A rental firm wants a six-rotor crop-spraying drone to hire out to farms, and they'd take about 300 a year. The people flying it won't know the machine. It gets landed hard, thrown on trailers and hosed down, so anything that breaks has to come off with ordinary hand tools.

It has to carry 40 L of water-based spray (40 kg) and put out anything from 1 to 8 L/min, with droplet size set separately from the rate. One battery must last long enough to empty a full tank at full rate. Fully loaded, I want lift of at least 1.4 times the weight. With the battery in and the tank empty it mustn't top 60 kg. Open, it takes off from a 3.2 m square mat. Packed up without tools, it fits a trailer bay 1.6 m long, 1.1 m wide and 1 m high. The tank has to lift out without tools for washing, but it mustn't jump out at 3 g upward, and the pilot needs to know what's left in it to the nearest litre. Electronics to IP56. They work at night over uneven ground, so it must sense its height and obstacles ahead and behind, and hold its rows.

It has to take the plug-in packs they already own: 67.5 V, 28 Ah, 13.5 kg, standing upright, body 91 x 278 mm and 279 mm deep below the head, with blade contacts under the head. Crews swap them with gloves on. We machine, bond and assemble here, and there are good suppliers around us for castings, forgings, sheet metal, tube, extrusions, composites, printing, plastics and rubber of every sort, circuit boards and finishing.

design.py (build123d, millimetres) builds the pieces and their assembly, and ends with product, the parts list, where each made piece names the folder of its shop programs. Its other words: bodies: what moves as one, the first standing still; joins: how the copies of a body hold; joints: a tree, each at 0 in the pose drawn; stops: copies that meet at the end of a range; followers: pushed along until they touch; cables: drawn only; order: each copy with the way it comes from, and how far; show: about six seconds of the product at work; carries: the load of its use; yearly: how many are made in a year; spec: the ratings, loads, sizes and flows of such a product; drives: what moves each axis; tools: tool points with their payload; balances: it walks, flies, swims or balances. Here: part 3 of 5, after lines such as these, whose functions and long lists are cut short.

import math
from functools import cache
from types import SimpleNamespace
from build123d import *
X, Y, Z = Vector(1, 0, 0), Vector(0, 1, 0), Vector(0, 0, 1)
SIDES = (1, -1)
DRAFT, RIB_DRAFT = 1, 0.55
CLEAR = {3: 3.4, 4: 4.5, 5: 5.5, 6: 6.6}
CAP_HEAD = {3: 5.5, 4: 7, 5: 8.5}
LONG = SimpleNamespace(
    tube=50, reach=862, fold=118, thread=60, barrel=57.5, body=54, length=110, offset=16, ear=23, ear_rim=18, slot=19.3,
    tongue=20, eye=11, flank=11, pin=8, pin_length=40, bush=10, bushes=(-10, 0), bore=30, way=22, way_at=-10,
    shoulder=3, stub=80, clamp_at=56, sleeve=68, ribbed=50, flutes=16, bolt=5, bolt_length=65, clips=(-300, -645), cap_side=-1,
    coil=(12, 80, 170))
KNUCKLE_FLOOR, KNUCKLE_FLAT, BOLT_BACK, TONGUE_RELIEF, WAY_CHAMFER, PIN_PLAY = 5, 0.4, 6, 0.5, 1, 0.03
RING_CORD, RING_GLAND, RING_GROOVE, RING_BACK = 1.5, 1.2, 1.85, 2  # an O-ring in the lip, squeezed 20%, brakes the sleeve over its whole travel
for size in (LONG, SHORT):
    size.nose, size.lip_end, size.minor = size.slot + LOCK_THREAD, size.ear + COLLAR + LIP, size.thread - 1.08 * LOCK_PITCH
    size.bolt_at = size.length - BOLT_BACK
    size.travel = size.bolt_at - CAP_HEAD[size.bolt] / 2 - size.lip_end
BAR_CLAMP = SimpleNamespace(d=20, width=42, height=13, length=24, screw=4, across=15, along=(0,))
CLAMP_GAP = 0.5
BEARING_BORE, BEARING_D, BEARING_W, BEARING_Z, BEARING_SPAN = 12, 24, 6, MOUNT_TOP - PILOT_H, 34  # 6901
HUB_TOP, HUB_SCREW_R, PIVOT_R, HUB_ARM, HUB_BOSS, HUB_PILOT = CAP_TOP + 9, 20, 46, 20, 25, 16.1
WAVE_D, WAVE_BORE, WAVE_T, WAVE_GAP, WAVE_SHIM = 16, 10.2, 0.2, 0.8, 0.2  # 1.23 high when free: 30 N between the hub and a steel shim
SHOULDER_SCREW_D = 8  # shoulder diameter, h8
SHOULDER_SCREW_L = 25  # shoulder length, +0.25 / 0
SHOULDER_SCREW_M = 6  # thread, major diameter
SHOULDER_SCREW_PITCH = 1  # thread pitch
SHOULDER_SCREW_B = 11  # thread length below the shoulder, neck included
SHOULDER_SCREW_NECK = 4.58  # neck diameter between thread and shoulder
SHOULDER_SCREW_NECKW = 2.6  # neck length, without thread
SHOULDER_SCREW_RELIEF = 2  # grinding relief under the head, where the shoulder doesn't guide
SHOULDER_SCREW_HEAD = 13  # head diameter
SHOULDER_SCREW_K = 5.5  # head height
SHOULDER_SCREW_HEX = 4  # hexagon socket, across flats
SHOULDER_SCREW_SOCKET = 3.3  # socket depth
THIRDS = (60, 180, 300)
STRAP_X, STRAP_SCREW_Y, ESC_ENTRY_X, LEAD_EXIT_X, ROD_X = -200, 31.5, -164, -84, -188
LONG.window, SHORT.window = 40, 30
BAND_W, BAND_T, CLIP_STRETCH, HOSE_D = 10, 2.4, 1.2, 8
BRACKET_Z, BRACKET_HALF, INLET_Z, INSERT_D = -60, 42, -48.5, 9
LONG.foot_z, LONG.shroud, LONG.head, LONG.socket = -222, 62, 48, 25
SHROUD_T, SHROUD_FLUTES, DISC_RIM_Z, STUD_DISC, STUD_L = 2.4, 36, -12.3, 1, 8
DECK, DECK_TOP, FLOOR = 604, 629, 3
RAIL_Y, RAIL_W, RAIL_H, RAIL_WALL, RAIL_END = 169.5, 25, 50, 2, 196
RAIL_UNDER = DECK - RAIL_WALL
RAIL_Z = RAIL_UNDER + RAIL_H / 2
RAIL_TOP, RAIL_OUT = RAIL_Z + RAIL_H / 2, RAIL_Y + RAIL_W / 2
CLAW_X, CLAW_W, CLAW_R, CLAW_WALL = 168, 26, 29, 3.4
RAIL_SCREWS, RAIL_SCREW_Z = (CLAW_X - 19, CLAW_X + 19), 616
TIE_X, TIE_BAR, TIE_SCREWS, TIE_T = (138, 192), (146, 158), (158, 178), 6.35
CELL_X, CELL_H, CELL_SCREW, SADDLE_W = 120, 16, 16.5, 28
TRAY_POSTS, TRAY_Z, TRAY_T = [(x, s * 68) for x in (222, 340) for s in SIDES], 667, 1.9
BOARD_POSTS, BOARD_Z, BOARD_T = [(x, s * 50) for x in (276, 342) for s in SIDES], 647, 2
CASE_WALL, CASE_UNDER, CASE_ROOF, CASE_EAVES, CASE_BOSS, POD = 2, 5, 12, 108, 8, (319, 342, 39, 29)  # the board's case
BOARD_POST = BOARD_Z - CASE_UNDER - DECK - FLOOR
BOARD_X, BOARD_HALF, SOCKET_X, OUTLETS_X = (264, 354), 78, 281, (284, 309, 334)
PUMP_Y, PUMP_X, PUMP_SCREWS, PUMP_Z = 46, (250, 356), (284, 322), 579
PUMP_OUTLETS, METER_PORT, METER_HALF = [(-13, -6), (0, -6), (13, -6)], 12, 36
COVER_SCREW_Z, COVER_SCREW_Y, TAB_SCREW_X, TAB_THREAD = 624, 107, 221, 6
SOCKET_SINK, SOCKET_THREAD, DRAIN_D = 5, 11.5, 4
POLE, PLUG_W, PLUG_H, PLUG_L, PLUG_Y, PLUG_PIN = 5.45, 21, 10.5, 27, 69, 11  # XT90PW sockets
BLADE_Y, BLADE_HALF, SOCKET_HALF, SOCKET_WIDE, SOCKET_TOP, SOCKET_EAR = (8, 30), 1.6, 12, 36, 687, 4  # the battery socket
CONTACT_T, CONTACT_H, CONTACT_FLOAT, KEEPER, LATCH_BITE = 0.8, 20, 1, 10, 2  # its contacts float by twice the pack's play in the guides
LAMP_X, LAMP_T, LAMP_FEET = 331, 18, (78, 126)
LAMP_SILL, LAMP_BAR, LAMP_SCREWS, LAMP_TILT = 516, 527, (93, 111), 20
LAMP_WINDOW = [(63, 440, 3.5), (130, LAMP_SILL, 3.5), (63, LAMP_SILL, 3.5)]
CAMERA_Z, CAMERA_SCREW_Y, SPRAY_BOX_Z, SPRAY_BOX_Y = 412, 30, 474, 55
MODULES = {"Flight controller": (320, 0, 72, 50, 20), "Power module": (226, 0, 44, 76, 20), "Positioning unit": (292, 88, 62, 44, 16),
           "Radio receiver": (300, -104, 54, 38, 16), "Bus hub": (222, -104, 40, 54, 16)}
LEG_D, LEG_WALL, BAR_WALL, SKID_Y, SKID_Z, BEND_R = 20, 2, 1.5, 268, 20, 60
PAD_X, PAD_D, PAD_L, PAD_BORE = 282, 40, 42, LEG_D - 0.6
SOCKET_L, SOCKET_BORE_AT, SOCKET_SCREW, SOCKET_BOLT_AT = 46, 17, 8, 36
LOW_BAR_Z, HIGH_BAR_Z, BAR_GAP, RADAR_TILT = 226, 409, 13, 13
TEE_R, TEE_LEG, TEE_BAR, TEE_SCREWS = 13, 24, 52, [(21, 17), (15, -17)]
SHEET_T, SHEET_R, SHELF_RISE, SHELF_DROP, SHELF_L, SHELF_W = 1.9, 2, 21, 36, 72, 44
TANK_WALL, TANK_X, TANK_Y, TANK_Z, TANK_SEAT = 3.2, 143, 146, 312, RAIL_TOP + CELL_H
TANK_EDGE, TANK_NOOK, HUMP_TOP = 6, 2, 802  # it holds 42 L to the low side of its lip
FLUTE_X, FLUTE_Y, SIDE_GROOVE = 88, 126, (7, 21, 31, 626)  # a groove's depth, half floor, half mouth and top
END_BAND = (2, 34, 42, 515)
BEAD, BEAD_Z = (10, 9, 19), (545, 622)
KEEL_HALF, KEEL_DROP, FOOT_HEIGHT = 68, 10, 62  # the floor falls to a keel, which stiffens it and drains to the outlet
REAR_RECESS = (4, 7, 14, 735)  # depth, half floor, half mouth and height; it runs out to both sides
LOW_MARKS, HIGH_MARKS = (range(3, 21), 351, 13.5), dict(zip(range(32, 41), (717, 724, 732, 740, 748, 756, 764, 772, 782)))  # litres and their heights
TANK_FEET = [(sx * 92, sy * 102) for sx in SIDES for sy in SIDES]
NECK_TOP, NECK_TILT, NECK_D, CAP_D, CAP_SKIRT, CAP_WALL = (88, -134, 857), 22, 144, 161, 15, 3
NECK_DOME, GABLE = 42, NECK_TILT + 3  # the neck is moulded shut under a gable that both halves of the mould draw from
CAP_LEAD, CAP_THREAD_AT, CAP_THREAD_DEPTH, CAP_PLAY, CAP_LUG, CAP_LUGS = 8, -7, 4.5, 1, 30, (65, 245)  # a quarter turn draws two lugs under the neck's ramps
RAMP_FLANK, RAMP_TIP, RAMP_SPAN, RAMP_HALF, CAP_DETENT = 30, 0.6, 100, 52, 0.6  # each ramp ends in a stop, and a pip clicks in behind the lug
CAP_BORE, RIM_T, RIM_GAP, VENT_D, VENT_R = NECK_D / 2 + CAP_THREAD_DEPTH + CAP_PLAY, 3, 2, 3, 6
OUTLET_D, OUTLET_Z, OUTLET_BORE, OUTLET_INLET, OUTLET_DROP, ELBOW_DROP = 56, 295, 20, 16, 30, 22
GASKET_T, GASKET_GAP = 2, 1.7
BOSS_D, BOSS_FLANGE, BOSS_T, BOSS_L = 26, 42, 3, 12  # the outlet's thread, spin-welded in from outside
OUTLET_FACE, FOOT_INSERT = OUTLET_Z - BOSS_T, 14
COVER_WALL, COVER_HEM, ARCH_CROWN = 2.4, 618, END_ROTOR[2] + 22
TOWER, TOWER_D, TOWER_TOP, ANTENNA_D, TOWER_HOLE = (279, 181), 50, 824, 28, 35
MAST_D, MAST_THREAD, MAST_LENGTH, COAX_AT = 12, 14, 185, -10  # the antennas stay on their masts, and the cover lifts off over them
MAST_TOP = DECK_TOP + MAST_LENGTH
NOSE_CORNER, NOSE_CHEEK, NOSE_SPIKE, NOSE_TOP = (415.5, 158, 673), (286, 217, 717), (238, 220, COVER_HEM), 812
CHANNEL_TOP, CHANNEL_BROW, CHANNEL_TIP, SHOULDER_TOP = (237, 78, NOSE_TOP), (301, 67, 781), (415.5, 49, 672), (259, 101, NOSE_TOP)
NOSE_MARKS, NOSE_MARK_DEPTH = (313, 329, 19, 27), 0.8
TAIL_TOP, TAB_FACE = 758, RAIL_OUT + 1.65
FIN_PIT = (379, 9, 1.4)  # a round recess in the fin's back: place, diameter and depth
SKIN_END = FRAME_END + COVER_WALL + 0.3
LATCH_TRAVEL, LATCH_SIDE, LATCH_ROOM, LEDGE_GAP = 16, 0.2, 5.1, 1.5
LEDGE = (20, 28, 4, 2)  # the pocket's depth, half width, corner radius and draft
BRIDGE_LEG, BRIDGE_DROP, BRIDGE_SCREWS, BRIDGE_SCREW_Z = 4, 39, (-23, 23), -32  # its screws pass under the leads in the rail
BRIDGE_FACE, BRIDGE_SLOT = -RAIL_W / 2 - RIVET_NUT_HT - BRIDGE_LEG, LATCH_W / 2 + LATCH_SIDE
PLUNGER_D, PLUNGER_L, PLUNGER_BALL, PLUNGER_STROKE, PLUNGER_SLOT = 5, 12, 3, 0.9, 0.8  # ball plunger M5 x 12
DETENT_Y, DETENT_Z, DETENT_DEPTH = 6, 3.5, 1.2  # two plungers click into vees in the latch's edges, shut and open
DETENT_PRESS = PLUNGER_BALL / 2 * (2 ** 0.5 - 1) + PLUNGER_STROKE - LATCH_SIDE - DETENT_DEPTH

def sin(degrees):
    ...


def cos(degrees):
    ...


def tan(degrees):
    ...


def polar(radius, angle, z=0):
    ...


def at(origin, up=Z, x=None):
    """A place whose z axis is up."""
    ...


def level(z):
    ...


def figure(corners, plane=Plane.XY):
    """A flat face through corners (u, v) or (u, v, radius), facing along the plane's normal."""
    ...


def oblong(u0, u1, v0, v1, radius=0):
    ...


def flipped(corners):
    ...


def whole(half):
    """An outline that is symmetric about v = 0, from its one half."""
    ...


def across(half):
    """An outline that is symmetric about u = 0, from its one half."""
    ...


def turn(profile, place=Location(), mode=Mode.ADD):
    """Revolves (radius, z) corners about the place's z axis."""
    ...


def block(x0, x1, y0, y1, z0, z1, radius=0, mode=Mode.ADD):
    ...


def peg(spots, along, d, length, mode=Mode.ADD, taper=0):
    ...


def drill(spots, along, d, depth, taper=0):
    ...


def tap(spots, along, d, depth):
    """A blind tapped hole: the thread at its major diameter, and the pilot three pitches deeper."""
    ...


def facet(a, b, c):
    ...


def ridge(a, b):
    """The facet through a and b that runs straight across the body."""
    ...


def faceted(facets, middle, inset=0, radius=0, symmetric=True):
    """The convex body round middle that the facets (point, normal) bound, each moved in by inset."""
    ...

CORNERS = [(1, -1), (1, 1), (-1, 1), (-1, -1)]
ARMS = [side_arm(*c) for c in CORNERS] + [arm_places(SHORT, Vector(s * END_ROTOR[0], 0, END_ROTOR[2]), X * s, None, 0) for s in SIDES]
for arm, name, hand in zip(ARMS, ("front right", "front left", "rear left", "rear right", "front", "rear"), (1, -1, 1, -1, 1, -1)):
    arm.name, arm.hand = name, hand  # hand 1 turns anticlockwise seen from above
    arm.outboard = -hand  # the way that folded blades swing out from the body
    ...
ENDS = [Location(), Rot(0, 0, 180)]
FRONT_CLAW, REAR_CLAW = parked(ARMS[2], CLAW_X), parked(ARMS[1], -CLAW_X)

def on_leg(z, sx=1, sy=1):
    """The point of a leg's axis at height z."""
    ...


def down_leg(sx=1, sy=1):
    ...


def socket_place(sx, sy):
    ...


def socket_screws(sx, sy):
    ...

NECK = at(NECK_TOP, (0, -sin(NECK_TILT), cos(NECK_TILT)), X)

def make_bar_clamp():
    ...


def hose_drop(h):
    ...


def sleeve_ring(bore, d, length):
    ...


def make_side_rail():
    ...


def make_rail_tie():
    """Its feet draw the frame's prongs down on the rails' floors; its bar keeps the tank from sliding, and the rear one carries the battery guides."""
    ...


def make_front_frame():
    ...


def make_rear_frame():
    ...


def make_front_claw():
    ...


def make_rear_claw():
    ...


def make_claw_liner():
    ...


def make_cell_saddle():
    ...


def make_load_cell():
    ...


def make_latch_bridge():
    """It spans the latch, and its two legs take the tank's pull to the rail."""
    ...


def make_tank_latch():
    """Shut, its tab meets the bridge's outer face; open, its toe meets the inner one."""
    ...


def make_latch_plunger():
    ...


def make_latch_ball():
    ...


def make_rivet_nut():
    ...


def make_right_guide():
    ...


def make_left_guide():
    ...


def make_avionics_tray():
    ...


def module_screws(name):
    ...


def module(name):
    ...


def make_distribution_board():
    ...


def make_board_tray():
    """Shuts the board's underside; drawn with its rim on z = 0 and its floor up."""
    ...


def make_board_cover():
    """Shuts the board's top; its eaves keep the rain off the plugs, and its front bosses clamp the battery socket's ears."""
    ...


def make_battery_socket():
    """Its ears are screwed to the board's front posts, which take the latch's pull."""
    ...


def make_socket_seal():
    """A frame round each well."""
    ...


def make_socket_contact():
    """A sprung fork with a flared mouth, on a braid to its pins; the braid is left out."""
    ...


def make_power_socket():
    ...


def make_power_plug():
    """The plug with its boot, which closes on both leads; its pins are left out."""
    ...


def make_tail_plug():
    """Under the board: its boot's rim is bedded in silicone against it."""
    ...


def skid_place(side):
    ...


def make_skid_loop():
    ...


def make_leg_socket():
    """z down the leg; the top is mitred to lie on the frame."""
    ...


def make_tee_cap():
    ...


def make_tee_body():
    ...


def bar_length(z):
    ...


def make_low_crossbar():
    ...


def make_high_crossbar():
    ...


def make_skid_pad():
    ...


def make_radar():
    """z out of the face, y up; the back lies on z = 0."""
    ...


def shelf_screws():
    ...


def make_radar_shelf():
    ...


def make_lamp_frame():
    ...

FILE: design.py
def work_lamp(side):
    with BuildPart() as lamp:
        extrude(figure([(side * x, y, r) for x, y, r in LAMP_WINDOW]), LAMP_T / 2 - 2, both=True)
        peg([(side * 84, 497, 0)], (0, -sin(LAMP_TILT), cos(LAMP_TILT)), 28, 13)  # the lens
        drill([(side * x, LAMP_SILL, 0) for x in LAMP_SCREWS], -Y, 3, 7)
    return lamp.part


def make_left_lamp():
    return work_lamp(1)


def make_right_lamp():
    return work_lamp(-1)


def make_camera():
    with BuildPart() as camera:
        extrude(figure([(-14, CAMERA_Z), (15, CAMERA_Z, 2), (15, 396, 4), (2, 378, 6), (-14, 382, 4)], Plane.XZ), 62, both=True)
        face = Vector(18, 0, -13).normalized()
        peg([Vector(6, y, 388.5) for y in (-36, 0, 36)], face, 15, 5.5)
        drill([Vector(6, y, 388.5) + face * 4 for y in (-36, 0, 36)], face, 10, 2)
        drill([(0, s * CAMERA_SCREW_Y, CAMERA_Z) for s in SIDES], -Z, 4, 9)
    return camera.part


def make_spray_module():
    with BuildPart() as box:
        block(-44, 44, -27, 27, -20, 0, 8)
        block(-SPRAY_BOX_Y - 5, SPRAY_BOX_Y + 5, -7, 7, -8, 0, 3)
        drill([(s * SPRAY_BOX_Y, 0, 0) for s in SIDES], -Z, 3, 8)
    return box.part


def make_flow_meter():
    """z away from the crossbar, y up."""
    with BuildPart() as meter:
        block(-30, 30, -METER_HALF + 8, METER_HALF - 8, 0, 22, 6)
        peg([(s * METER_PORT, -METER_HALF, 11) for s in SIDES], Y, 17, 2 * METER_HALF)
        drill([(s * METER_PORT, -METER_HALF, 11) for s in SIDES], Y, 8, 2 * METER_HALF)
        drill([(s * METER_PORT, -METER_HALF, 11) for s in SIDES], Y, 12, 12)
        drill([(s * METER_PORT, METER_HALF, 11) for s in SIDES], -Y, 12.1, 8)
        drill([(0, s * BAR_CLAMP.across, 0) for s in SIDES], Z, 4, 12)
    return meter.part


def make_y_fitting():
    with BuildPart() as fitting:
        peg([(s * METER_PORT, 0, 0) for s in SIDES], -Y, 19, 26)
        block(-METER_PORT, METER_PORT, -32, -14, -8, 8)
        peg([(0, -26, 0)], -Y, 20, 34)
        drill([(s * METER_PORT, 0, 0) for s in SIDES], -Y, 12, 12)
        drill([(s * METER_PORT, 0, 0) for s in SIDES], -Y, 8, 24)
        drill([(-METER_PORT, -21, 0)], X, 7, 2 * METER_PORT)
        drill([(0, -20, 0)], -Y, 8, 40)
        drill([(0, -60, 0)], Y, 12.1, 12)
    return fitting.part


def make_pump():
    """x forward from the pump's head, z = 0 on the shaft."""
    length, rise = PUMP_X[1] - PUMP_X[0], DECK - PUMP_Z
    with BuildPart() as pump:
        extrude(figure(oblong(-23, 23, -23, 23, 9), Plane.YZ), 44)
        peg([(44, 0, 0)], X, 44, length - 44)
        block(PUMP_SCREWS[0] - PUMP_X[0] - 8, PUMP_SCREWS[1] - PUMP_X[0] + 8, -10, 10, 14, rise, 3)
        peg([(18, 0, -20)], -Z, 16, 12)
        peg([(0, y, z) for y, z in PUMP_OUTLETS], -X, 12, 8)
        drill([(30, 0, 0)], X, 4.1, length - 30)
        drill([(48, 0, 0)], X, 24.4, 44)
        drill([(18, 0, -32)], Z, 8, 26)
        drill([(18, 0, -32)], Z, 12.1, 8)
        drill([(-8, y, z) for y, z in PUMP_OUTLETS], X, 5, 28)
        drill([(-8, y, z) for y, z in PUMP_OUTLETS], X, HOSE_D + 0.1, 8)
        drill([(x - PUMP_X[0], 0, rise) for x in PUMP_SCREWS], -Z, 4, 9)
    return pump.part


def make_pump_rotor():
    with BuildPart() as rotor:
        peg([(30.05, 0, 0)], X, 4, PUMP_X[1] - PUMP_X[0] - 31)
        peg([(48.05, 0, 0)], X, 24, 43.9)
    return rotor.part


def tank_bodies(inset):
    """Column, shoulder and hump, each with its edges rounded."""
    column = [((TANK_X, 0, 0), X), ((-TANK_X, 0, 0), X), ((0, TANK_Y, 0), Y), ((0, 0, TANK_Z), Z), ((0, 0, 740), Z)]
    shoulder = [((0, 0, TANK_SEAT), Z), facet((0, 190, TANK_SEAT), (9, 190, TANK_SEAT), (0, 220, 706)), facet((0, 220, 706), (9, 220, 706), (0, 195, 806)),
                facet((-145, 0, 771), (-145, 9, 771), (175, 0, 812)), ((-145, 0, 0), X), facet((164, 0, 712), (164, 9, 712), (175, 0, 809)),
                facet((146, 0, TANK_SEAT), (146, 9, TANK_SEAT), (164, 0, 706))]
    hump = [((0, 0, HUMP_TOP), Z), ((0, 0, 745), Z), ((60, 0, 0), X), ((-84, 0, HUMP_TOP), (-25, 0, 16)), ((0, 142, HUMP_TOP), (0, 25, 16))]
    return [faceted(f, (0, 0, z), inset, r - inset) for f, z, r in ((column, 500, 14), (shoulder, 730, 9), (hump, 775, 7))]


def tank_keel(inset):
    """A shallow vee under the floor, between the side grooves; its rim lies inside the column."""
    low, end = TANK_Z - KEEL_DROP, TANK_Y - SIDE_GROOVE[0] - 16
    slopes = [ridge((0, 0, low), (s * KEEL_HALF, 0, TANK_Z)) for s in SIDES]
    ends = [((0, end, TANK_Z), (0, 1, -1)), ((0, 0, TANK_Z + 2 * TANK_EDGE), Z), ((TANK_X - 20, 0, 0), X), ((20 - TANK_X, 0, 0), X)]
    return faceted(slopes + ends, (0, 0, TANK_Z + 4), inset)


def tank_groove(face, size, inset):
    """An upright groove in the face that lies so far along +y; it runs out at its top."""
    (depth, floor, mouth, top), back = size, face - size[0]
    sides = [((0, back, 0), Y), ((0, face + 10, 0), Y), ((0, 0, 280), Z), facet((0, back, top - 14), (9, back, top - 14), (0, face, top))]
    sides += [facet((s * floor, back, 0), (s * floor, back, 9), (s * mouth, face, 0)) for s in SIDES]
    return faceted(sides, (0, face, 450), -inset, 0, False)


def tank_bead(face, depth, floor, mouth, z, inset):
    """A level groove right across the face that lies so far along +x."""
    sides = [((face - depth, 0, 0), X), ((face + 4, 0, 0), X), ((0, 260, 0), Y)]
    sides += [facet((face - depth, 0, z + s * floor), (face - depth, 9, z + s * floor), (face, 0, z + s * mouth)) for s in SIDES]
    return faceted(sides, (face - 1, 0, z), -inset, TANK_NOOK + inset)


def latch_pocket(inset):
    """In the side that lies along +y; its floor is the latch's ledge, and the shoulder closes it from above."""
    (depth, half, radius, draft), lip = LEDGE, (0, TANK_Y - TANK_EDGE, RAIL_TOP - LEDGE_GAP)
    sides = [((0, TANK_Y - depth, 0), Y), ((0, TANK_Y + 20, 0), Y), ((0, 0, TANK_SEAT + 30), Z), (lip, (0, sin(draft), cos(draft)))]
    sides += [((s * half, TANK_Y - depth, 0), (s * cos(draft), -sin(draft), 0)) for s in SIDES]
    return faceted(sides, (0, TANK_Y, TANK_SEAT), -inset, radius + inset, False)


def band_flank(side, inset):
    """The end face is set back beside its band."""
    (depth, crest, foot, top), back = END_BAND, TANK_X - END_BAND[0]
    sides = [((back, 0, 0), X), ((TANK_X + 4, 0, 0), X), ((0, side * 200, 0), Y), ((0, 0, 280), Z), facet((back, 0, top - 8), (back, 9, top - 8), (TANK_X, 0, top)),
             facet((back, side * foot, 0), (back, side * foot, 9), (TANK_X, side * crest, 0))]
    return faceted(sides, (TANK_X, side * 100, 450), -inset, 0, False)


def tank_hollows(inset):
    """The beads, the corner flutes, the groove and the latch's pocket in each side, the hand grips, and the shallow steps of the end faces."""
    flutes, grips = [], []
    beads = [end * tank_bead(TANK_X, *BEAD, z, inset) for end in ENDS for z in BEAD_Z]
    grooves = [end * hollow for hollow in (tank_groove(TANK_Y, SIDE_GROOVE, inset), latch_pocket(inset)) for end in ENDS]
    for sy in SIDES:
        for sx in SIDES:
            flute = [((sx * FLUTE_X, 0, 0), X), ((0, sy * FLUTE_Y, 0), Y), ((0, 0, 368), Z), ((0, 0, 650), Z), ((sx * 200, 0, 0), X), ((0, sy * 200, 0), Y)]
            flutes.append(faceted(flute, (sx * 150, sy * 150, 500), -inset, 12 + inset, False))
        grip = [((0, sy * 176, 0), Y), ((0, sy * 260, 0), Y), ((0, 0, 630), Z), ((0, 0, 699), Z), ((60, 0, 0), X), ((-60, 0, 0), X)]
        grips.append(faceted(grip, (0, sy * 200, 680), -inset, 10 + inset, False))
    return beads, flutes, grooves, grips, [ENDS[1] * tank_bead(145, *REAR_RECESS, inset), *[end * band_flank(s, inset) for end in ENDS for s in SIDES]]


def neck_form(inset):
    r, ridge = NECK_D / 2, NECK_DOME - inset / cos(GABLE)
    with BuildPart() as neck:
        turn(oblong(0, r - inset, -100, NECK_DOME))
        extrude(figure(across([(r + 1, -100), (r + 1, ridge - (r + 1) * tan(GABLE)), (0, ridge)]), Plane.YZ), r + 1, both=True, mode=Mode.INTERSECT)
    return neck.part


@cache
def tank_form(inset):
    (column, shoulder, hump), (beads, flutes, grooves, grips, steps) = tank_bodies(inset), tank_hollows(inset)
    with BuildPart() as form:
        add(column)
        for hollows in (beads, flutes, grooves):
            add(hollows, mode=Mode.SUBTRACT)
            fillet(form.edges(Select.NEW), TANK_EDGE - inset)
        for body in (shoulder, hump):
            add(body)
            fillet(form.edges(Select.NEW), TANK_NOOK + inset)
        add(grips, mode=Mode.SUBTRACT)
        fillet(form.edges(Select.NEW), TANK_EDGE - inset)
        add(steps, mode=Mode.SUBTRACT)
        add(NECK * neck_form(inset))
        add(tank_keel(inset))
        sump = OUTLET_D / 2 - inset * tan(30)
        turn([(0, OUTLET_Z + inset), (sump, OUTLET_Z + inset, TANK_EDGE - inset), (sump + 24 * tan(30), OUTLET_Z + 24 + inset), (0, OUTLET_Z + 24 + inset)])
    return form.part


def tank_ticks():
    """A level mark for each litre on the right side, longer at every fifth."""
    litres, first, step = LOW_MARKS
    lower = [(k, 44, -TANK_Y, first + step * (k - litres[0]), 0) for k in litres]
    upper = [(k, 56, -220 + (z - 706) / 4, z, -14) for k, z in HIGH_MARKS.items()]
    return [Pos(x, y, z) * Rot(lean, 0, 0) * Solid.make_box(20 if k % 5 == 0 else 10, 1, 1.6, Plane((0, -0.5, 0)))
            for k, x, y, z, lean in lower + upper]


def ramp_flank(radius, angle):
    """The height of the first ramp's underside."""
    return CAP_THREAD_AT + CAP_LEAD * (angle - 90) / 360 - RAMP_TIP - (NECK_D / 2 + CAP_THREAD_DEPTH - radius) * tan(RAMP_FLANK)


def neck_ramp():
    """One of the neck's two ramps, with its stop and its pip; its ends lie along the mould's pull."""
    root, tip, first, shut = NECK_D / 2 - 0.3, NECK_D / 2 + CAP_THREAD_DEPTH, 90 - RAMP_SPAN / 2, CAP_LUGS[0] - CAP_LUG / 2
    half, lug = RAMP_TIP + (tip - root) * tan(RAMP_FLANK), ramp_flank(NECK_D / 2 + CAP_PLAY, shut) - 0.7
    start, pip = Rot(0, 0, first) * Pos(0, 0, ramp_flank(tip, first) + RAMP_TIP), shut + CAP_LUG + 2
    with BuildPart() as rib:
        sweep(start * figure([(root, -half), (tip, -RAMP_TIP), (tip, RAMP_TIP), (root, half)], Plane.XZ),
              start * Edge.make_helix(CAP_LEAD, CAP_LEAD * RAMP_SPAN / 360, NECK_D / 2), is_frenet=True)
        revolve(start * figure([(root, -half - 3), (tip - 0.1, -RAMP_TIP - 3), (tip - 0.1, 0), (root, 0)], Plane.XZ), Axis.Z, shut - first - 0.3)
        block(-RAMP_HALF, RAMP_HALF, 0, NECK_D, -30, 0, mode=Mode.INTERSECT)
        peg([polar(root, pip, lug)], polar(1, pip), 5, NECK_D / 2 + CAP_PLAY + CAP_DETENT - root, taper=40)
    return rib.part


def ramp_crease():
    """The wall follows each ramp, and leaves a crease behind it."""
    inner, first = NECK_D / 2 - TANK_WALL, 90 - RAMP_SPAN / 2
    start = Rot(0, 0, first) * Pos(0, 0, ramp_flank(NECK_D / 2 + CAP_THREAD_DEPTH, first) + RAMP_TIP)
    with BuildPart() as crease:
        sweep(start * figure([(inner - 0.2, -2.6), (inner + 0.7, -0.8), (inner + 0.7, 0.8), (inner - 0.2, 2.6)], Plane.XZ),
              start * Edge.make_helix(CAP_LEAD, CAP_LEAD * RAMP_SPAN / 360, NECK_D / 2), is_frenet=True)
        block(TANK_WALL - RAMP_HALF, RAMP_HALF - TANK_WALL, 0, NECK_D, -30, 0, mode=Mode.INTERSECT)
    return crease.part


def neck_thread():
    return [NECK * end * neck_ramp() for end in ENDS]


def neck_root(body):
    """Rounds the inside of the wall where the neck leaves the flat top of that body."""
    with BuildPart() as root:
        turn(oblong(0, NECK_D / 2, -100, 0), NECK)
        add(body, mode=Mode.INTERSECT)
        crease = root.faces().sort_by(Axis.Z)[-1].outer_wire()
        sweep(Face(Wire.make_circle(TANK_WALL - 0.2, Plane(crease @ 0, z_dir=crease % 0))), crease, mode=Mode.SUBTRACT)
    return root.part


def insert_rooms():
    return [Solid.make_cylinder(FOOT_INSERT / 2, FOOT_INSERT, Plane((x, y, TANK_Z))) for x, y in TANK_FEET]


def make_tank():
    boss = FOOT_INSERT / 2 + TANK_WALL
    with BuildPart() as tank:
        add(tank_form(0))
        add(neck_thread())
        add(tank_form(TANK_WALL), mode=Mode.SUBTRACT)
        add([NECK * end * ramp_crease() for end in ENDS], mode=Mode.SUBTRACT)
        add(neck_root(tank_bodies(0)[1]), mode=Mode.SUBTRACT)
        add(neck_root(Solid.make_box(400, 400, 100, Plane((-100, -300, HUMP_TOP - 100)))) & Solid.make_box(54, 140, 20, Plane((0, -140, HUMP_TOP - 6))),
            mode=Mode.SUBTRACT)
        turn(oblong(0, NECK_D, 0, NECK_DOME + 1), NECK, Mode.SUBTRACT)
        add(tank_ticks(), mode=Mode.SUBTRACT)
        drill([(0, 0, OUTLET_Z - 1)], Z, BOSS_D, 6)
        for x, y in TANK_FEET:  # the wall closes over each insert's pocket
            turn([(0, 1), (boss + 1.5, 1), (boss + 1.5, TANK_WALL - 0.2), (boss, TANK_WALL + 1.3), (boss, FOOT_INSERT + TANK_WALL, TANK_WALL), (0, FOOT_INSERT + TANK_WALL)],
                 Pos(x, y, TANK_Z))
        add(insert_rooms(), mode=Mode.SUBTRACT)
    return tank.part


def cap_sectors(profile, angle):
    return [Solid.revolve(Rot(0, 0, middle - angle / 2) * figure(profile, Plane.XZ), angle, Axis.Z) for middle in CAP_LUGS]


def cap_lugs():
    """The two lugs, and the window over each, through which the mould forms its ramp."""
    tip, top, shut = NECK_D / 2 + CAP_PLAY, RIM_GAP + CAP_WALL + 1, CAP_LUGS[0] - CAP_LUG / 2
    seat = ramp_flank(tip, shut)
    lug = [(tip, seat + 3.5), (CAP_BORE + 0.6, seat + 3.5), (CAP_BORE + 0.6, seat - 1), (tip, seat - 1.4)]
    window = [*[(r, ramp_flank(r, shut) - 0.02) for r in (tip - 0.2, CAP_BORE + 0.1)], (CAP_BORE + 0.3, top), (tip - 0.4, top)]
    return cap_sectors(lug, CAP_LUG), cap_sectors(window, CAP_LUG + 0.2)


def make_tank_cap():
    r, top, (lugs, windows) = CAP_D / 2, RIM_GAP + CAP_WALL, cap_lugs()
    with BuildPart() as cap:
        turn([(0, RIM_GAP), (CAP_BORE - 0.1, RIM_GAP), (CAP_BORE + 0.1, -CAP_SKIRT), (r + 1.5, -CAP_SKIRT), (r + 1.5, 2.5 - CAP_SKIRT),
              (CAP_BORE + 3.2, 2.5 - CAP_SKIRT),
              (CAP_BORE + 2.9, top, 2), (62, top), (61, top + 1), (58, top + 1), (57, top), (33, top), (32, top + 1), (29, top + 1), (28, top), (0, top)])
        add(lugs)
        add(windows, mode=Mode.SUBTRACT)  # the mould's way to the lugs
        for a in (0, 90, 180, 270):
            grip = Plane(polar(52, a, top - 1), x_dir=polar(1, a))  # its hollow ends inside the foam ring
            extrude(figure(oblong(-16, 16, -7.5, 7.5, 5), grip), 12, taper=12)
            extrude(figure(oblong(-13, 13, -5.2, 5.2, 3), grip.offset(1 - CAP_WALL)), 11, taper=12, mode=Mode.SUBTRACT)
        drill([polar(radius, 90 * k, RIM_GAP) for radius, count in ((0, 1), (VENT_R, 4)) for k in range(count)], Z, VENT_D, CAP_WALL)  # the vent valve's stem and air
    return cap.part


def make_vent_valve():
    """An umbrella under the cap lets air in, and keeps the liquid from slopping out."""
    stem, top = VENT_D / 2 + 0.05, RIM_GAP + CAP_WALL
    with BuildPart() as valve:
        turn([(0, RIM_GAP - 2), (3, RIM_GAP - 2), (VENT_R + 4, RIM_GAP - 0.6), (VENT_R + 4, RIM_GAP), (stem, RIM_GAP), (stem, top), (stem + 0.5, top),
              (1, top + 2.5), (0, top + 2.5)])
    return valve.part


def make_fill_strainer():
    r = NECK_D / 2 - TANK_WALL - 1.5
    with BuildPart() as strainer:
        turn([(r - 1.5, 1.5), (r, 1.5), (r, -0.5), (r - 14, -50), (0, -50), (0, -49), (r - 15, -49)])
        drill([polar(radius, 360 * k / count, -51) for radius, count in ((18, 6), (40, 12)) for k in range(count)], Z, 13, 3)  # its mesh is left out
    return strainer.part


def make_strainer_rim():
    """The cap's gasket, squeezed by a third."""
    with BuildPart() as rim:
        turn(oblong(NECK_D / 2 - TANK_WALL - 1.5, NECK_D / 2, (RIM_GAP - RIM_T) / 2, (RIM_GAP + RIM_T) / 2))
    return rim.part


def make_outlet_filter():
    with BuildPart() as outlet:
        turn([(0, -OUTLET_DROP), (11, -OUTLET_DROP), (11, -13), (20, -13), (20, -GASKET_GAP), (OUTLET_BORE / 2, -GASKET_GAP), (OUTLET_BORE / 2, 33), (0, 33)])
        peg([(0, 0, -ELBOW_DROP)], X, 15, 30)
        drill([(0, 0, -ELBOW_DROP - 4)], Z, 12, ELBOW_DROP + 34)
        drill([(0, 0, -ELBOW_DROP)], X, 8, 30)
        drill([(30, 0, -ELBOW_DROP)], -X, 12.1, 12)
        drill([(0, -12, OUTLET_INLET + z) for z in (0, 10)], Y, 8, 24)
    return outlet.part


def make_outlet_boss():
    with BuildPart() as boss:
        turn([(OUTLET_BORE / 2, 0), (BOSS_FLANGE / 2, 0), (BOSS_FLANGE / 2, BOSS_T), (BOSS_D / 2, BOSS_T), (BOSS_D / 2, BOSS_L), (OUTLET_BORE / 2, BOSS_L)])
    return boss.part


def make_foot_insert():
    r = FOOT_INSERT / 2
    with BuildPart() as insert:  # its knurl is left out
        turn([(4, 0), (r, 0), (r, FOOT_INSERT), (0, FOOT_INSERT), (0, FOOT_INSERT - 1.5), (4, FOOT_INSERT - 1.5)])
    return insert.part


def make_tank_foot():
    with BuildPart() as foot:
        turn([(0, 11), (4, 11), (4, 0), (18, 0), (23, -FOOT_HEIGHT, 3), (15, -FOOT_HEIGHT), (13, -20), (0, -20)])
    return foot.part


# ---------------------------------------------------------------- covers

NOSE_SIDE = facet((0, 220, COVER_HEM), (9, 220, COVER_HEM), (0, 217, 717))
END_FACE = ((SKIN_END, 0, COVER_HEM), (cos(DRAFT), 0, sin(DRAFT)))


@cache
def nose_form(inset):
    """The nose's outer body with the channel down its middle, or with inset the room in it, which is open below."""
    hem = ((0, 0, COVER_HEM - 2 * inset), Z)
    brow, back = (305, 166, 787), facet((163, 0, 655), (163, 9, 655), (182, 0, NOSE_TOP))
    slope = facet(NOSE_CORNER, (NOSE_CORNER[0], 0, NOSE_CORNER[2]), brow)
    skin = [hem, NOSE_SIDE, END_FACE, back, slope, ((0, 0, NOSE_TOP), Z), facet((0, 219, 700), (9, 219, 700), (0, 194, NOSE_TOP)),
            ridge(SHOULDER_TOP, brow), facet(NOSE_CHEEK, NOSE_CORNER, brow),
            facet(NOSE_CHEEK, NOSE_CORNER, (NOSE_CORNER[0] + 0.6, NOSE_CORNER[1] + 1.4, COVER_HEM))]
    floor = [ridge(CHANNEL_TOP, CHANNEL_BROW), ridge(CHANNEL_BROW, CHANNEL_TIP)]
    banks = [facet(CHANNEL_TOP, SHOULDER_TOP, CHANNEL_BROW), facet(CHANNEL_BROW, (brow[0], 86, brow[2]), CHANNEL_TIP), ((0, 10, 0), Y)]
    shoulder = faceted(skin + banks, (280, 150, 700), inset, symmetric=False)
    with BuildPart() as form:
        add(faceted(skin + floor, (280, 0, 700), inset))
        add([shoulder, shoulder.mirror(Plane.XZ)])
        if not inset:
            sunk = Plane(floor[1][0] - Z * NOSE_MARK_DEPTH, z_dir=floor[1][1] * math.copysign(1, floor[1][1].Z))
            marks = [Solid.extrude(figure(side, level(700)), Z * 100) for side in (oblong(*NOSE_MARKS, 2), flipped(oblong(*NOSE_MARKS, 2)))]
            add([mark.split(sunk) for mark in marks], mode=Mode.SUBTRACT)
        for s in SIDES:
            r = TOWER_D / 2 - inset
            turn([(0, 660), (r + 3.5, 660), (r, TOWER_TOP - inset, 4 - inset), (0, TOWER_TOP - inset)], Pos(TOWER[0], s * TOWER[1], 0))
    return form.part


def chin_zone():
    """What the black lower shell takes of the nose."""
    corners = [(NOSE_SPIKE[0], COVER_HEM - 1), (NOSE_CHEEK[0], NOSE_CHEEK[2] - 1), (SKIN_END - 2, NOSE_CORNER[2] - 4), (SKIN_END + 40, NOSE_CORNER[2] - 4),
               (SKIN_END + 40, COVER_HEM - 1)]
    return Solid.extrude(figure(corners, Plane.XZ.offset(-240)), Y * -480)


def arm_arch():
    return Solid.extrude(figure(across([(22, 600), (21, ARCH_CROWN, 18)]), Plane.YZ.offset(400)), X * 50)


def rail_notch(start, top):
    """The side walls stand clear of the rails and claws."""
    return Solid.extrude(figure([(start, 600), (start, top), (226, top, 12), (228, 600)], Plane.XZ.offset(-240)), Y * -480)


def inner_wall(form, start, side, top, tab=0):
    """The wall behind the notch, which stands over the rail; a tab of that half width reaches down to the frame's side."""
    y, ledge, foot = side * (RAIL_OUT + 0.85), RAIL_TOP + 1, COVER_HEM if tab else RAIL_TOP + 1
    half = 0.7 + (top - foot) * tan(RIB_DRAFT)
    with BuildPart() as wall:
        extrude(figure(oblong(start, 236, y - half, y + half), level(top)), foot - top, taper=RIB_DRAFT)
        if tab:
            tongue = [(TAB_SCREW_X + x, z) for x, z in ((-tab - 6, ledge), (-tab, foot), (tab, foot), (tab + 6, ledge))]
            extrude(figure([(start, top), (start, ledge), *tongue, (240, ledge), (240, top)], Plane.XZ), 240, both=True, mode=Mode.INTERSECT)
        add(form, mode=Mode.INTERSECT)
    return wall.part


def make_nose_cover(drilled=True):
    with BuildPart() as cover:
        add(nose_form(0))
        add(nose_form(COVER_WALL), mode=Mode.SUBTRACT)
        add(chin_zone(), mode=Mode.SUBTRACT)
        for s in SIDES:
            add(rail_notch(150, 694) & Solid.make_box(200, 60, 200, Plane((100, s * (RAIL_OUT + 33) - 30, 590))), mode=Mode.SUBTRACT)
        add(rail_notch(150, RAIL_TOP + 22), mode=Mode.SUBTRACT)
        for s in SIDES:
            add(inner_wall(nose_form(1), 150, s, NOSE_TOP, 6))
            drill([(TOWER[0], s * TOWER[1], TOWER_TOP)], -Z, TOWER_HOLE, COVER_WALL)
            if drilled:
                drill([(TAB_SCREW_X, s * (RAIL_OUT + 4), COVER_SCREW_Z)], Y * -s, CLEAR[3], 5)
    return cover.part


def make_chin_shell():
    with BuildPart() as shell:
        add(nose_form(0))
        add(nose_form(COVER_WALL), mode=Mode.SUBTRACT)
        add(chin_zone(), mode=Mode.INTERSECT)
        add(arm_arch(), mode=Mode.SUBTRACT)
        drill([(SKIN_END + 1, s * COVER_SCREW_Y, COVER_SCREW_Z) for s in SIDES], -X, CLEAR[3], 5)
    return shell.part


def battery_well(inset):
    opening = whole([(314, 62), (294, 84), (268, 146), (215, 157), (100, 157)])
    with BuildPart() as well:
        extrude(Face(figure(opening, level(600)).outer_wire().offset_2d(inset - 2, Kind.INTERSECTION)), 180, dir=Z, taper=-DRAFT)
    return well.part


@cache
def tail_form(inset):
    """The tail's outer body, drawn as if it pointed forward, or with inset the room in it."""
    corner = (SKIN_END - 1.2, 155, 686)
    skin = [((0, 0, COVER_HEM - 2 * inset), Z), END_FACE, ((148, 0, COVER_HEM), (-cos(DRAFT), 0, sin(DRAFT))), ((0, 0, TAIL_TOP), Z),
            facet((0, 227, COVER_HEM), (9, 227, COVER_HEM), (0, 225, 705)), facet((0, 225, 705), (9, 225, 705), (0, 193, TAIL_TOP)),
            facet((204, 0, TAIL_TOP), (204, 9, TAIL_TOP), corner), facet((292, 225, 705), corner, (corner[0] + 0.8, corner[1] + 1.5, COVER_HEM))]
    fin = [((0, 0, 680), Z), facet((368, 0, 732), (368, 9, 732), (330, 0, 714)), facet((368, 0, 732), (368, 9, 732), (398, 0, 690)),
           facet((368, 15, 732), (300, 15, 732), (368, 30, 700))]
    with BuildPart() as form:
        add(faceted(skin, (280, 0, 680), inset))
        add(faceted(fin, (360, 0, 705), inset))
        if not inset:
            origin, normal = fin[2]
            sunk = Plane(origin - Z * FIN_PIT[2], z_dir=normal * math.copysign(1, normal.Z))
            add(Solid.make_cylinder(FIN_PIT[1] / 2, 60, Plane((FIN_PIT[0], 0, 690))).split(sunk), mode=Mode.SUBTRACT)
        add(battery_well(inset), mode=Mode.SUBTRACT)
    return form.part


def make_tail_cover(drilled=True):
    with BuildPart() as cover:
        add(tail_form(0))
        add(tail_form(COVER_WALL), mode=Mode.SUBTRACT)
        add(battery_well(COVER_WALL + 1) & Solid.make_box(400, 400, 104, Plane((60, -200, 590))), mode=Mode.SUBTRACT)
        add(rail_notch(140, 690), mode=Mode.SUBTRACT)
        add(arm_arch(), mode=Mode.SUBTRACT)
        for s in SIDES:
            add(inner_wall(tail_form(1), 140, s, TAIL_TOP, 6))
            if drilled:
                drill([(TAB_SCREW_X, s * (RAIL_OUT + 4), COVER_SCREW_Z)], Y * -s, CLEAR[3], 5)
                drill([(SKIN_END + 1, s * COVER_SCREW_Y, COVER_SCREW_Z)], -X, CLEAR[3], 5)
    return cover.part


def make_antenna_mast():
    with BuildPart() as mast:
        peg([(0, 0, 0)], Z, MAST_D, MAST_LENGTH)
        tap([(0, 0, 0)], Z, 6, MAST_THREAD)
        tap([(0, 0, MAST_LENGTH)], -Z, 6, MAST_THREAD)
    return mast.part


def make_positioning_antenna():
    r, top = ANTENNA_D / 2, TOWER_TOP + 33 - MAST_TOP
    with BuildPart() as antenna:
        turn([(0, -12), (3, -12), (3, 0), (r, 0), (r, 15), (r - 1, top, 2), (0, top)])
    return antenna.part


def make_tower_grommet():
    with BuildPart() as ring:
        turn(oblong(ANTENNA_D / 2, 20, -COVER_WALL - 2.5, 2.5))
        turn(oblong(TOWER_HOLE / 2, 20, -COVER_WALL, 0), mode=Mode.SUBTRACT)
    return ring.part

def make_rod_antenna():
    """z along the arm, y up: it hangs by a band of its own."""
    r, drop = LONG.tube / 2, hose_drop(LONG)
    with BuildPart() as antenna:
        peg([(0, 0, -4)], Z, 2 * r + 3, 8)
        block(-7, 7, -drop - 9, -r + 2, -4, 4, 2)
        turn([(0, 0), (4, 0), (4, 98, 2.5), (0, 98)], at((0, -drop - 8, 0), -Y))
        drill([(0, 0, -4)], Z, 2 * r, 8)
        drill([(0, -drop, -4)], Z, HOSE_D + 0.6, 8)
    return antenna.part


# ---------------------------------------------------------------- standard parts

def socket_screw(d, length, head, key):
    with BuildPart() as screw:
        turn([(0, -length), (d * 0.38, -length), (d / 2, d * 0.12 - length), (d / 2, 0), *head])
        with BuildSketch(level(head[-1][1])):
            RegularPolygon(key / 2, 6, major_radius=False)
        extrude(amount=-0.55 * head[-1][1], mode=Mode.SUBTRACT)
    return screw.part


@cache
def cap_screw(d, length):
    r = CAP_HEAD[d] / 2
    return socket_screw(d, length, [(r, 0), (r, 0.9 * d), (0.9 * r, d), (0, d)], {3: 2.5, 4: 3, 5: 4}[d])


@cache
def button_screw(d, length):
    r = {3: 2.85, 4: 3.8, 5: 4.75, 6: 5.25}[d]
    return socket_screw(d, length, [(r, 0), (r, 0.08 * d), (0.9 * r, 0.22 * d), (0.42 * r, 0.55 * d), (0, 0.55 * d)], {3: 2, 4: 2.5, 5: 3, 6: 4}[d])


@cache
def tapping_screw(d, length):
    with BuildPart() as screw:
        turn([(0, -length), (0.1 * d, -length), (d / 2, 0.8 * d - length), (d / 2, 0), (0.95 * d, 0), (0.95 * d, 0.48 * d), (0.64 * d, 0.83 * d),
              (0, 0.83 * d)])
    return screw.part


def o_ring(bore):
    with BuildPart() as ring:
        Torus((bore + RING_CORD) / 2, RING_CORD / 2)
    return ring.part


def make_bracket_insert():
    with BuildPart() as insert:
        turn(oblong(4, INSERT_D / 2, -STUD_L, 0))
    return insert.part


def wave_line(d):
    rise = (WAVE_GAP - WAVE_T) / 2
    return Edge.make_spline([polar(d / 2, a, rise + rise * cos(3 * a)) for a in range(0, 360, 10)], periodic=True)


def make_wave_washer():
    with BuildPart() as washer:
        extrude(Face.make_surface_from_curves(wave_line(WAVE_BORE), wave_line(WAVE_D)), WAVE_T, dir=Z)
    return washer.part


def make_shoulder_screw_screw():
    down = (Align.CENTER, Align.CENTER, Align.MAX)
    with BuildPart() as screw:
        with Locations((0, 0, SHOULDER_SCREW_L + SHOULDER_SCREW_K)):
            Cylinder(SHOULDER_SCREW_HEAD / 2, SHOULDER_SCREW_K, align=down)
        chamfer(screw.edges().group_by(Axis.Z)[-1], 0.04 * SHOULDER_SCREW_HEAD)
        with BuildSketch(Plane.XY.offset(SHOULDER_SCREW_L + SHOULDER_SCREW_K)):
            RegularPolygon(SHOULDER_SCREW_HEX / 2, 6, major_radius=False)
        extrude(amount=-SHOULDER_SCREW_SOCKET, mode=Mode.SUBTRACT)
        with Locations((0, 0, SHOULDER_SCREW_L)):
            Cylinder(0.47 * SHOULDER_SCREW_D, SHOULDER_SCREW_RELIEF, align=down)
        with Locations((0, 0, SHOULDER_SCREW_L - SHOULDER_SCREW_RELIEF)):
            Cylinder(SHOULDER_SCREW_D / 2, SHOULDER_SCREW_L - SHOULDER_SCREW_RELIEF, align=down)  # the ground shoulder
        chamfer(screw.edges().group_by(Axis.Z)[0], 0.03 * SHOULDER_SCREW_D)
        Cylinder(SHOULDER_SCREW_NECK / 2, SHOULDER_SCREW_NECKW, align=down)
        with Locations((0, 0, -SHOULDER_SCREW_NECKW)):
            Cylinder(SHOULDER_SCREW_M / 2, SHOULDER_SCREW_B - SHOULDER_SCREW_NECKW, align=down)  # the thread, at its major diameter
        chamfer(screw.edges().group_by(Axis.Z)[0], 0.6 * SHOULDER_SCREW_PITCH)
    return screw.part


@cache
def hexagon(d, flats, length):
    with BuildPart() as nut:
        with BuildSketch():
            RegularPolygon(flats / 2, 6, major_radius=False)
            Circle(d / 2, mode=Mode.SUBTRACT)
        extrude(amount=length)
    return nut.part


@cache
def lock_nut(d):
    flats, height, top = {3: (5.5, 2.4, 4), 4: (7, 3.2, 5), 5: (8, 4.7, 6.2), 6: (10, 5.2, 7)}[d]
    with BuildPart() as nut:
        add(hexagon(d, flats, height))
        turn([(d / 2, height), (0.47 * flats, height), (0.4 * flats, top), (d / 2, top)])
    return nut.part


def pin(d, length):
    with BuildPart() as dowel:
        turn([(0, 0), (0.4 * d, 0), (d / 2, 0.1 * d), (d / 2, length - 0.1 * d), (0.4 * d, length), (0, length)])
    return dowel.part


# ---------------------------------------------------------------- assembly

def each(places, piece):
    return [place * piece for place in places]


def on_units(piece, *places, arms=ARMS):
    return each([arm.unit * place for arm in arms for place in places or [Location()]], piece)


def on_hinges(arms, piece, *places):
    return each([arm.hinge * place for arm in arms for place in places or [Location()]], piece)


def on_cans(piece, *places, arms=ARMS):
    return each([arm.unit * Pos(0, 0, arm.size.foot_z) * place for arm in arms for place in places or [Location()]], piece)


def round_arm(x):
    return at((x, 0, 0), X, Y)


def on_tubes(arms, piece, place):
    return each([arm.tube * place for arm in arms], piece)


def cross_bolt(h, side):
    return at((0, side * (h.body / 2 - KNUCKLE_FLAT), h.bolt_at), Y * side, X)


def across_tube(h, sleeve):
    return at((0, -sleeve.bounding_box().size.Z / 2, h.bolt_at), Y) * sleeve


def in_lip(h):
    return Pos(0, 0, h.lip_end - RING_BACK - RING_GROOVE / 2)


def on_pivots(piece, *heights, arms=ARMS):
    return on_units(piece, *[p * Pos(0, 0, z) for z in heights for p in PIVOTS], arms=arms)


def tee_place(z, sx, sy):
    inward, up = Y * -sy, -down_leg(sx, sy)
    return at(on_leg(z, sx, sy), inward.cross(up), inward)


def bar_place(z, sx, tilt=0):
    """On the middle of a crossbar: x outward, y up."""
    out = Vector(sx * cos(tilt), 0, sin(tilt))
    return at((on_leg(z, sx).X, 0, z), Y * -sx, out)


REAR = ENDS[1]
PIVOTS = [Rot(0, 0, a) * Pos(PIVOT_R, 0, 0) for a in THIRDS]
CCW_ARMS, CW_ARMS = ARMS[0::2], ARMS[1::2]
TEES = [tee_place(LOW_BAR_Z, *c) for c in CORNERS] + [tee_place(HIGH_BAR_Z, *c) for c in CORNERS[:2]]
BARS = [bar_place(LOW_BAR_Z, 1, RADAR_TILT), bar_place(LOW_BAR_Z, -1, RADAR_TILT), bar_place(HIGH_BAR_Z, 1)]
ON_BAR, BEHIND_BAR = at((BAR_CLAMP.height, 0, 0), X, -Z), at((-BAR_CLAMP.height, 0, 0), -X, Z)
SHELF_UP = polar(1, 90 - RADAR_TILT)
GROUND_RADAR = BARS[0] * at(sum(shelf_screws(), Vector()) / 2, -SHELF_UP, -Z)
METER = BARS[2] * BEHIND_BAR
Y_FITTING = METER * Pos(0, -METER_HALF - 37, 11)
LAMPS = at((LAMP_X, 0, 0), X, Y)
PUMPS = [Pos(PUMP_X[0], s * PUMP_Y, PUMP_Z) for s in (-1, 1)]
CELLS = [Pos(sx * CELL_X, sy * RAIL_Y, RAIL_TOP) for sx, sy in CORNERS]
LATCHES = [end * Pos(0, RAIL_Y, RAIL_TOP) for end in ENDS[::-1]]
PLUNGERS = [latch * at((s * BRIDGE_SLOT, DETENT_Y, DETENT_Z), X * -s, Y) for latch in LATCHES for s in SIDES]
CLAWS = [at((sx * CLAW_X, 0, 0), X * sy, Y * sy) for sx, sy in CORNERS]
OUTLETS = [REAR * at((x, s * PLUG_Y, BOARD_Z + BOARD_T), Z, X * s) for s in SIDES for x in OUTLETS_X] + [REAR * at((OUTLETS_X[1], 0, BOARD_Z), -Z, Y)]
BEARINGS = [Pos(0, 0, BEARING_Z + z) for z in (0, BEARING_SPAN)]
ENTRY, EXIT = Pos(ESC_ENTRY_X, 0, 0), at((LEAD_EXIT_X, 0, 0), -Z, X)
ON_TRAY = Pos(0, 0, TRAY_Z + TRAY_T)

if __name__ == "__main__":
    assembly = Compound(children=[
        Location() * make_front_frame(),  # Front frame-1
        REAR * make_rear_frame(),  # Rear frame-1
        *each([end * Pos(0, RAIL_Y, RAIL_Z) for end in ENDS[::-1]], make_side_rail()),  # Side rail
        *each([end * Pos(0, 0, RAIL_UNDER - TIE_T) for end in ENDS], make_rail_tie()),  # Rail tie
        *each([at((sx * x, sy * RAIL_Y, RAIL_UNDER - TIE_T), -Z) for sx, sy in CORNERS for x in TIE_SCREWS], button_screw(6, 20)),  # Tie screw
        *each(CLAWS[:2], make_front_claw()),  # Front claw
        *each(CLAWS[2:], make_rear_claw()),  # Rear claw
        *each([c * Pos(*centre) for c, centre in zip(CLAWS, [FRONT_CLAW] * 2 + [REAR_CLAW] * 2)], make_claw_liner()),  # Claw liner
        *each([at((sx * x, sy * (RAIL_OUT + 3.85), RAIL_SCREW_Z), Y * sy) for sx, sy in CORNERS for x in RAIL_SCREWS], cap_screw(5, 20)),  # Rail screw
        *each([c * round_arm(0) for c in CELLS], make_cell_saddle()),  # Cell saddle
        *each(CELLS, make_load_cell()),  # Load cell
        *each([c * Pos(0, s * CELL_SCREW, 7) for c in CELLS for s in SIDES], cap_screw(4, 16)),  # Cell screw
        *each([c * at((x, -RAIL_W / 2, BRIDGE_SCREW_Z), -Y) for c in LATCHES for x in BRIDGE_SCREWS], make_rivet_nut()),  # Rivet nut
        *each(LATCHES, make_latch_bridge()),  # Latch bridge
        *each([c * at((x, BRIDGE_FACE, BRIDGE_SCREW_Z), -Y) for c in LATCHES for x in BRIDGE_SCREWS], button_screw(4, 16)),  # Bridge screw
        *each(LATCHES, make_tank_latch()),  # Tank latch
        *each(PLUNGERS, make_latch_plunger()),  # Latch plunger
        *each([p * Pos(0, 0, PLUNGER_STROKE - DETENT_PRESS - PLUNGER_BALL / 2) for p in PLUNGERS], make_latch_ball()),  # Latch ball
        *each([skid_place(s) for s in (-1, 1)], make_skid_loop()),  # Skid loop
        *each([at((sx * PAD_X, sy * SKID_Y, SKID_Z), X, Y) for sx, sy in CORNERS], make_skid_pad()),  # Skid pad
        *each([socket_place(*c) for c in CORNERS], make_leg_socket()),  # Leg socket
        *each([socket_place(*c) * at((13, 0, SOCKET_BOLT_AT), X) for c in CORNERS], button_screw(4, 35)),  # Leg bolt
        *each([socket_place(*c) * at((-13, 0, SOCKET_BOLT_AT), -X) for c in CORNERS], lock_nut(4)),  # Leg nut
        *each([Pos(p.X, p.Y, DECK_TOP - SOCKET_SINK) for c in CORNERS for p in socket_screws(*c)], cap_screw(5, 30)),  # Socket screw
        *each([at((on_leg(LOW_BAR_Z, s).X, -bar_length(LOW_BAR_Z) / 2, LOW_BAR_Z), Y) for s in SIDES], make_low_crossbar()),  # Low crossbar
        at((on_leg(HIGH_BAR_Z).X, -bar_length(HIGH_BAR_Z) / 2, HIGH_BAR_Z), Y) * make_high_crossbar(),  # High crossbar-1
        *each(TEES, make_tee_cap()),  # Tee cap
        *each([t * Rot(180, 0, 0) for t in TEES], make_tee_body()),  # Tee body
        *each([t * Pos(x, y, CLAMP_GAP + 3) for t in TEES for x, y in TEE_SCREWS], tapping_screw(3.5, 13)),  # Tee screw
        *each([b * Rot(0, 0, s * 90) for b in BARS for s in (-1, 1)], make_bar_clamp()),  # Bar clamp
        BARS[0] * make_radar_shelf(),  # Radar shelf-1
        *each([BARS[0] * ON_BAR, BARS[1] * ON_BAR, GROUND_RADAR], make_radar()),  # Radar
        *each([b * p * Pos(0, s * BAR_CLAMP.across, t) for b, p, t in zip(BARS, (BEHIND_BAR, BEHIND_BAR, ON_BAR), (SHEET_T, 0, 0)) for s in SIDES], cap_screw(4, 35)),  # Bar screw
        *each([BARS[0] * at(p + SHELF_UP * SHEET_T, SHELF_UP) for p in shelf_screws()], button_screw(4, 10)),  # Shelf screw
        METER * make_flow_meter(),  # Flow meter-1
        *each([METER * at((s * METER_PORT, 12 - METER_HALF, 11), -Y) for s in SIDES], sleeve_ring(8, 12, 61)),  # Meter pipe
        Y_FITTING * make_y_fitting(),  # Y fitting-1
        *each(PUMPS, make_pump()),  # Pump
        *each(PUMPS, make_pump_rotor()),  # Pump rotor
        *each([Pos(x, s * PUMP_Y, DECK + FLOOR) for s in (-1, 1) for x in PUMP_SCREWS], cap_screw(4, 10)),  # Pump screw
        LAMPS * make_lamp_frame(),  # Lamp frame-1
        LAMPS * make_left_lamp(),  # Left lamp-1
        LAMPS * make_right_lamp(),  # Right lamp-1
        *each([Pos(LAMP_X, s * y, LAMP_BAR) for s in SIDES for y in LAMP_SCREWS], cap_screw(3, 16)),  # Lamp screw
        Pos(LAMP_X, 0, 0) * make_camera(),  # Camera-1
        *each([Pos(LAMP_X, s * CAMERA_SCREW_Y, CAMERA_Z + 10) for s in SIDES], cap_screw(4, 16)),  # Camera screw
        LAMPS * Pos(0, SPRAY_BOX_Z, -LAMP_T / 2) * make_spray_module(),  # Spray module-1
        *each([LAMPS * Pos(s * SPRAY_BOX_Y, SPRAY_BOX_Z, LAMP_T / 2) for s in SIDES], button_screw(3, 25)),  # Spray module screw
        *each([Pos(LAMP_X, s * y, DECK + FLOOR) for s in SIDES for y in LAMP_FEET], tapping_screw(4.2, 16)),  # Lamp frame screw
        *each([Pos(x, y, DECK + FLOOR) for x, y in TRAY_POSTS], hexagon(4, 7, TRAY_Z - DECK - FLOOR)),  # Tray post
        *each([p for x, y in TRAY_POSTS for p in (at((x, y, DECK), -Z), ON_TRAY * Pos(x, y))], button_screw(4, 10)),  # Tray screw
        Pos(0, 0, TRAY_Z) * make_avionics_tray(),  # Avionics tray-1
        ON_TRAY * module("Flight controller"),  # Flight controller-1
        ON_TRAY * module("Power module"),  # Power module-1
        ON_TRAY * module("Positioning unit"),  # Positioning unit-1
        ON_TRAY * module("Radio receiver"),  # Radio receiver-1
        ON_TRAY * module("Bus hub"),  # Bus hub-1
        *each([at((x, y, TRAY_Z), -Z) for name in MODULES for x, y, _ in module_screws(name)], button_screw(3, 8)),  # Module screw
        *each([REAR * Pos(x, y, DECK + FLOOR) for x, y in BOARD_POSTS], hexagon(3, 5.5, BOARD_POST)),  # Board post
        *each([REAR * at((x, y, DECK), -Z) for x, y in BOARD_POSTS], button_screw(3, 8)),  # Board screw
        REAR * at((0, 0, BOARD_Z), -Z, X) * make_board_tray(),  # Board tray-1
        REAR * Pos(0, 0, BOARD_Z + BOARD_T) * make_board_cover(),  # Board cover-1
        *each([REAR * Pos(x, y, BOARD_Z + BOARD_T + CASE_ROOF + CASE_WALL) for x, y in BOARD_POSTS], button_screw(3, 30)),  # Case screw
        REAR * Pos(0, 0, BOARD_Z) * make_distribution_board(),  # Distribution board-1
        REAR * Pos(SOCKET_X, 0, BOARD_Z + BOARD_T) * make_battery_socket(),  # Battery socket-1
        *each([REAR * Pos(SOCKET_X, s * sum(BLADE_Y) / 2, SOCKET_TOP - CONTACT_H) for s in SIDES], make_socket_contact()),  # Socket contact
        REAR * Pos(SOCKET_X, 0, SOCKET_TOP) * make_socket_seal(),  # Socket seal-1
        *each(OUTLETS, make_power_socket()),  # Power socket
        *each(OUTLETS[:6], make_power_plug()),  # Power plug
        OUTLETS[6] * make_tail_plug(),  # Tail plug-1
        REAR * make_right_guide(),  # Right guide-1
        REAR * make_left_guide(),  # Left guide-1
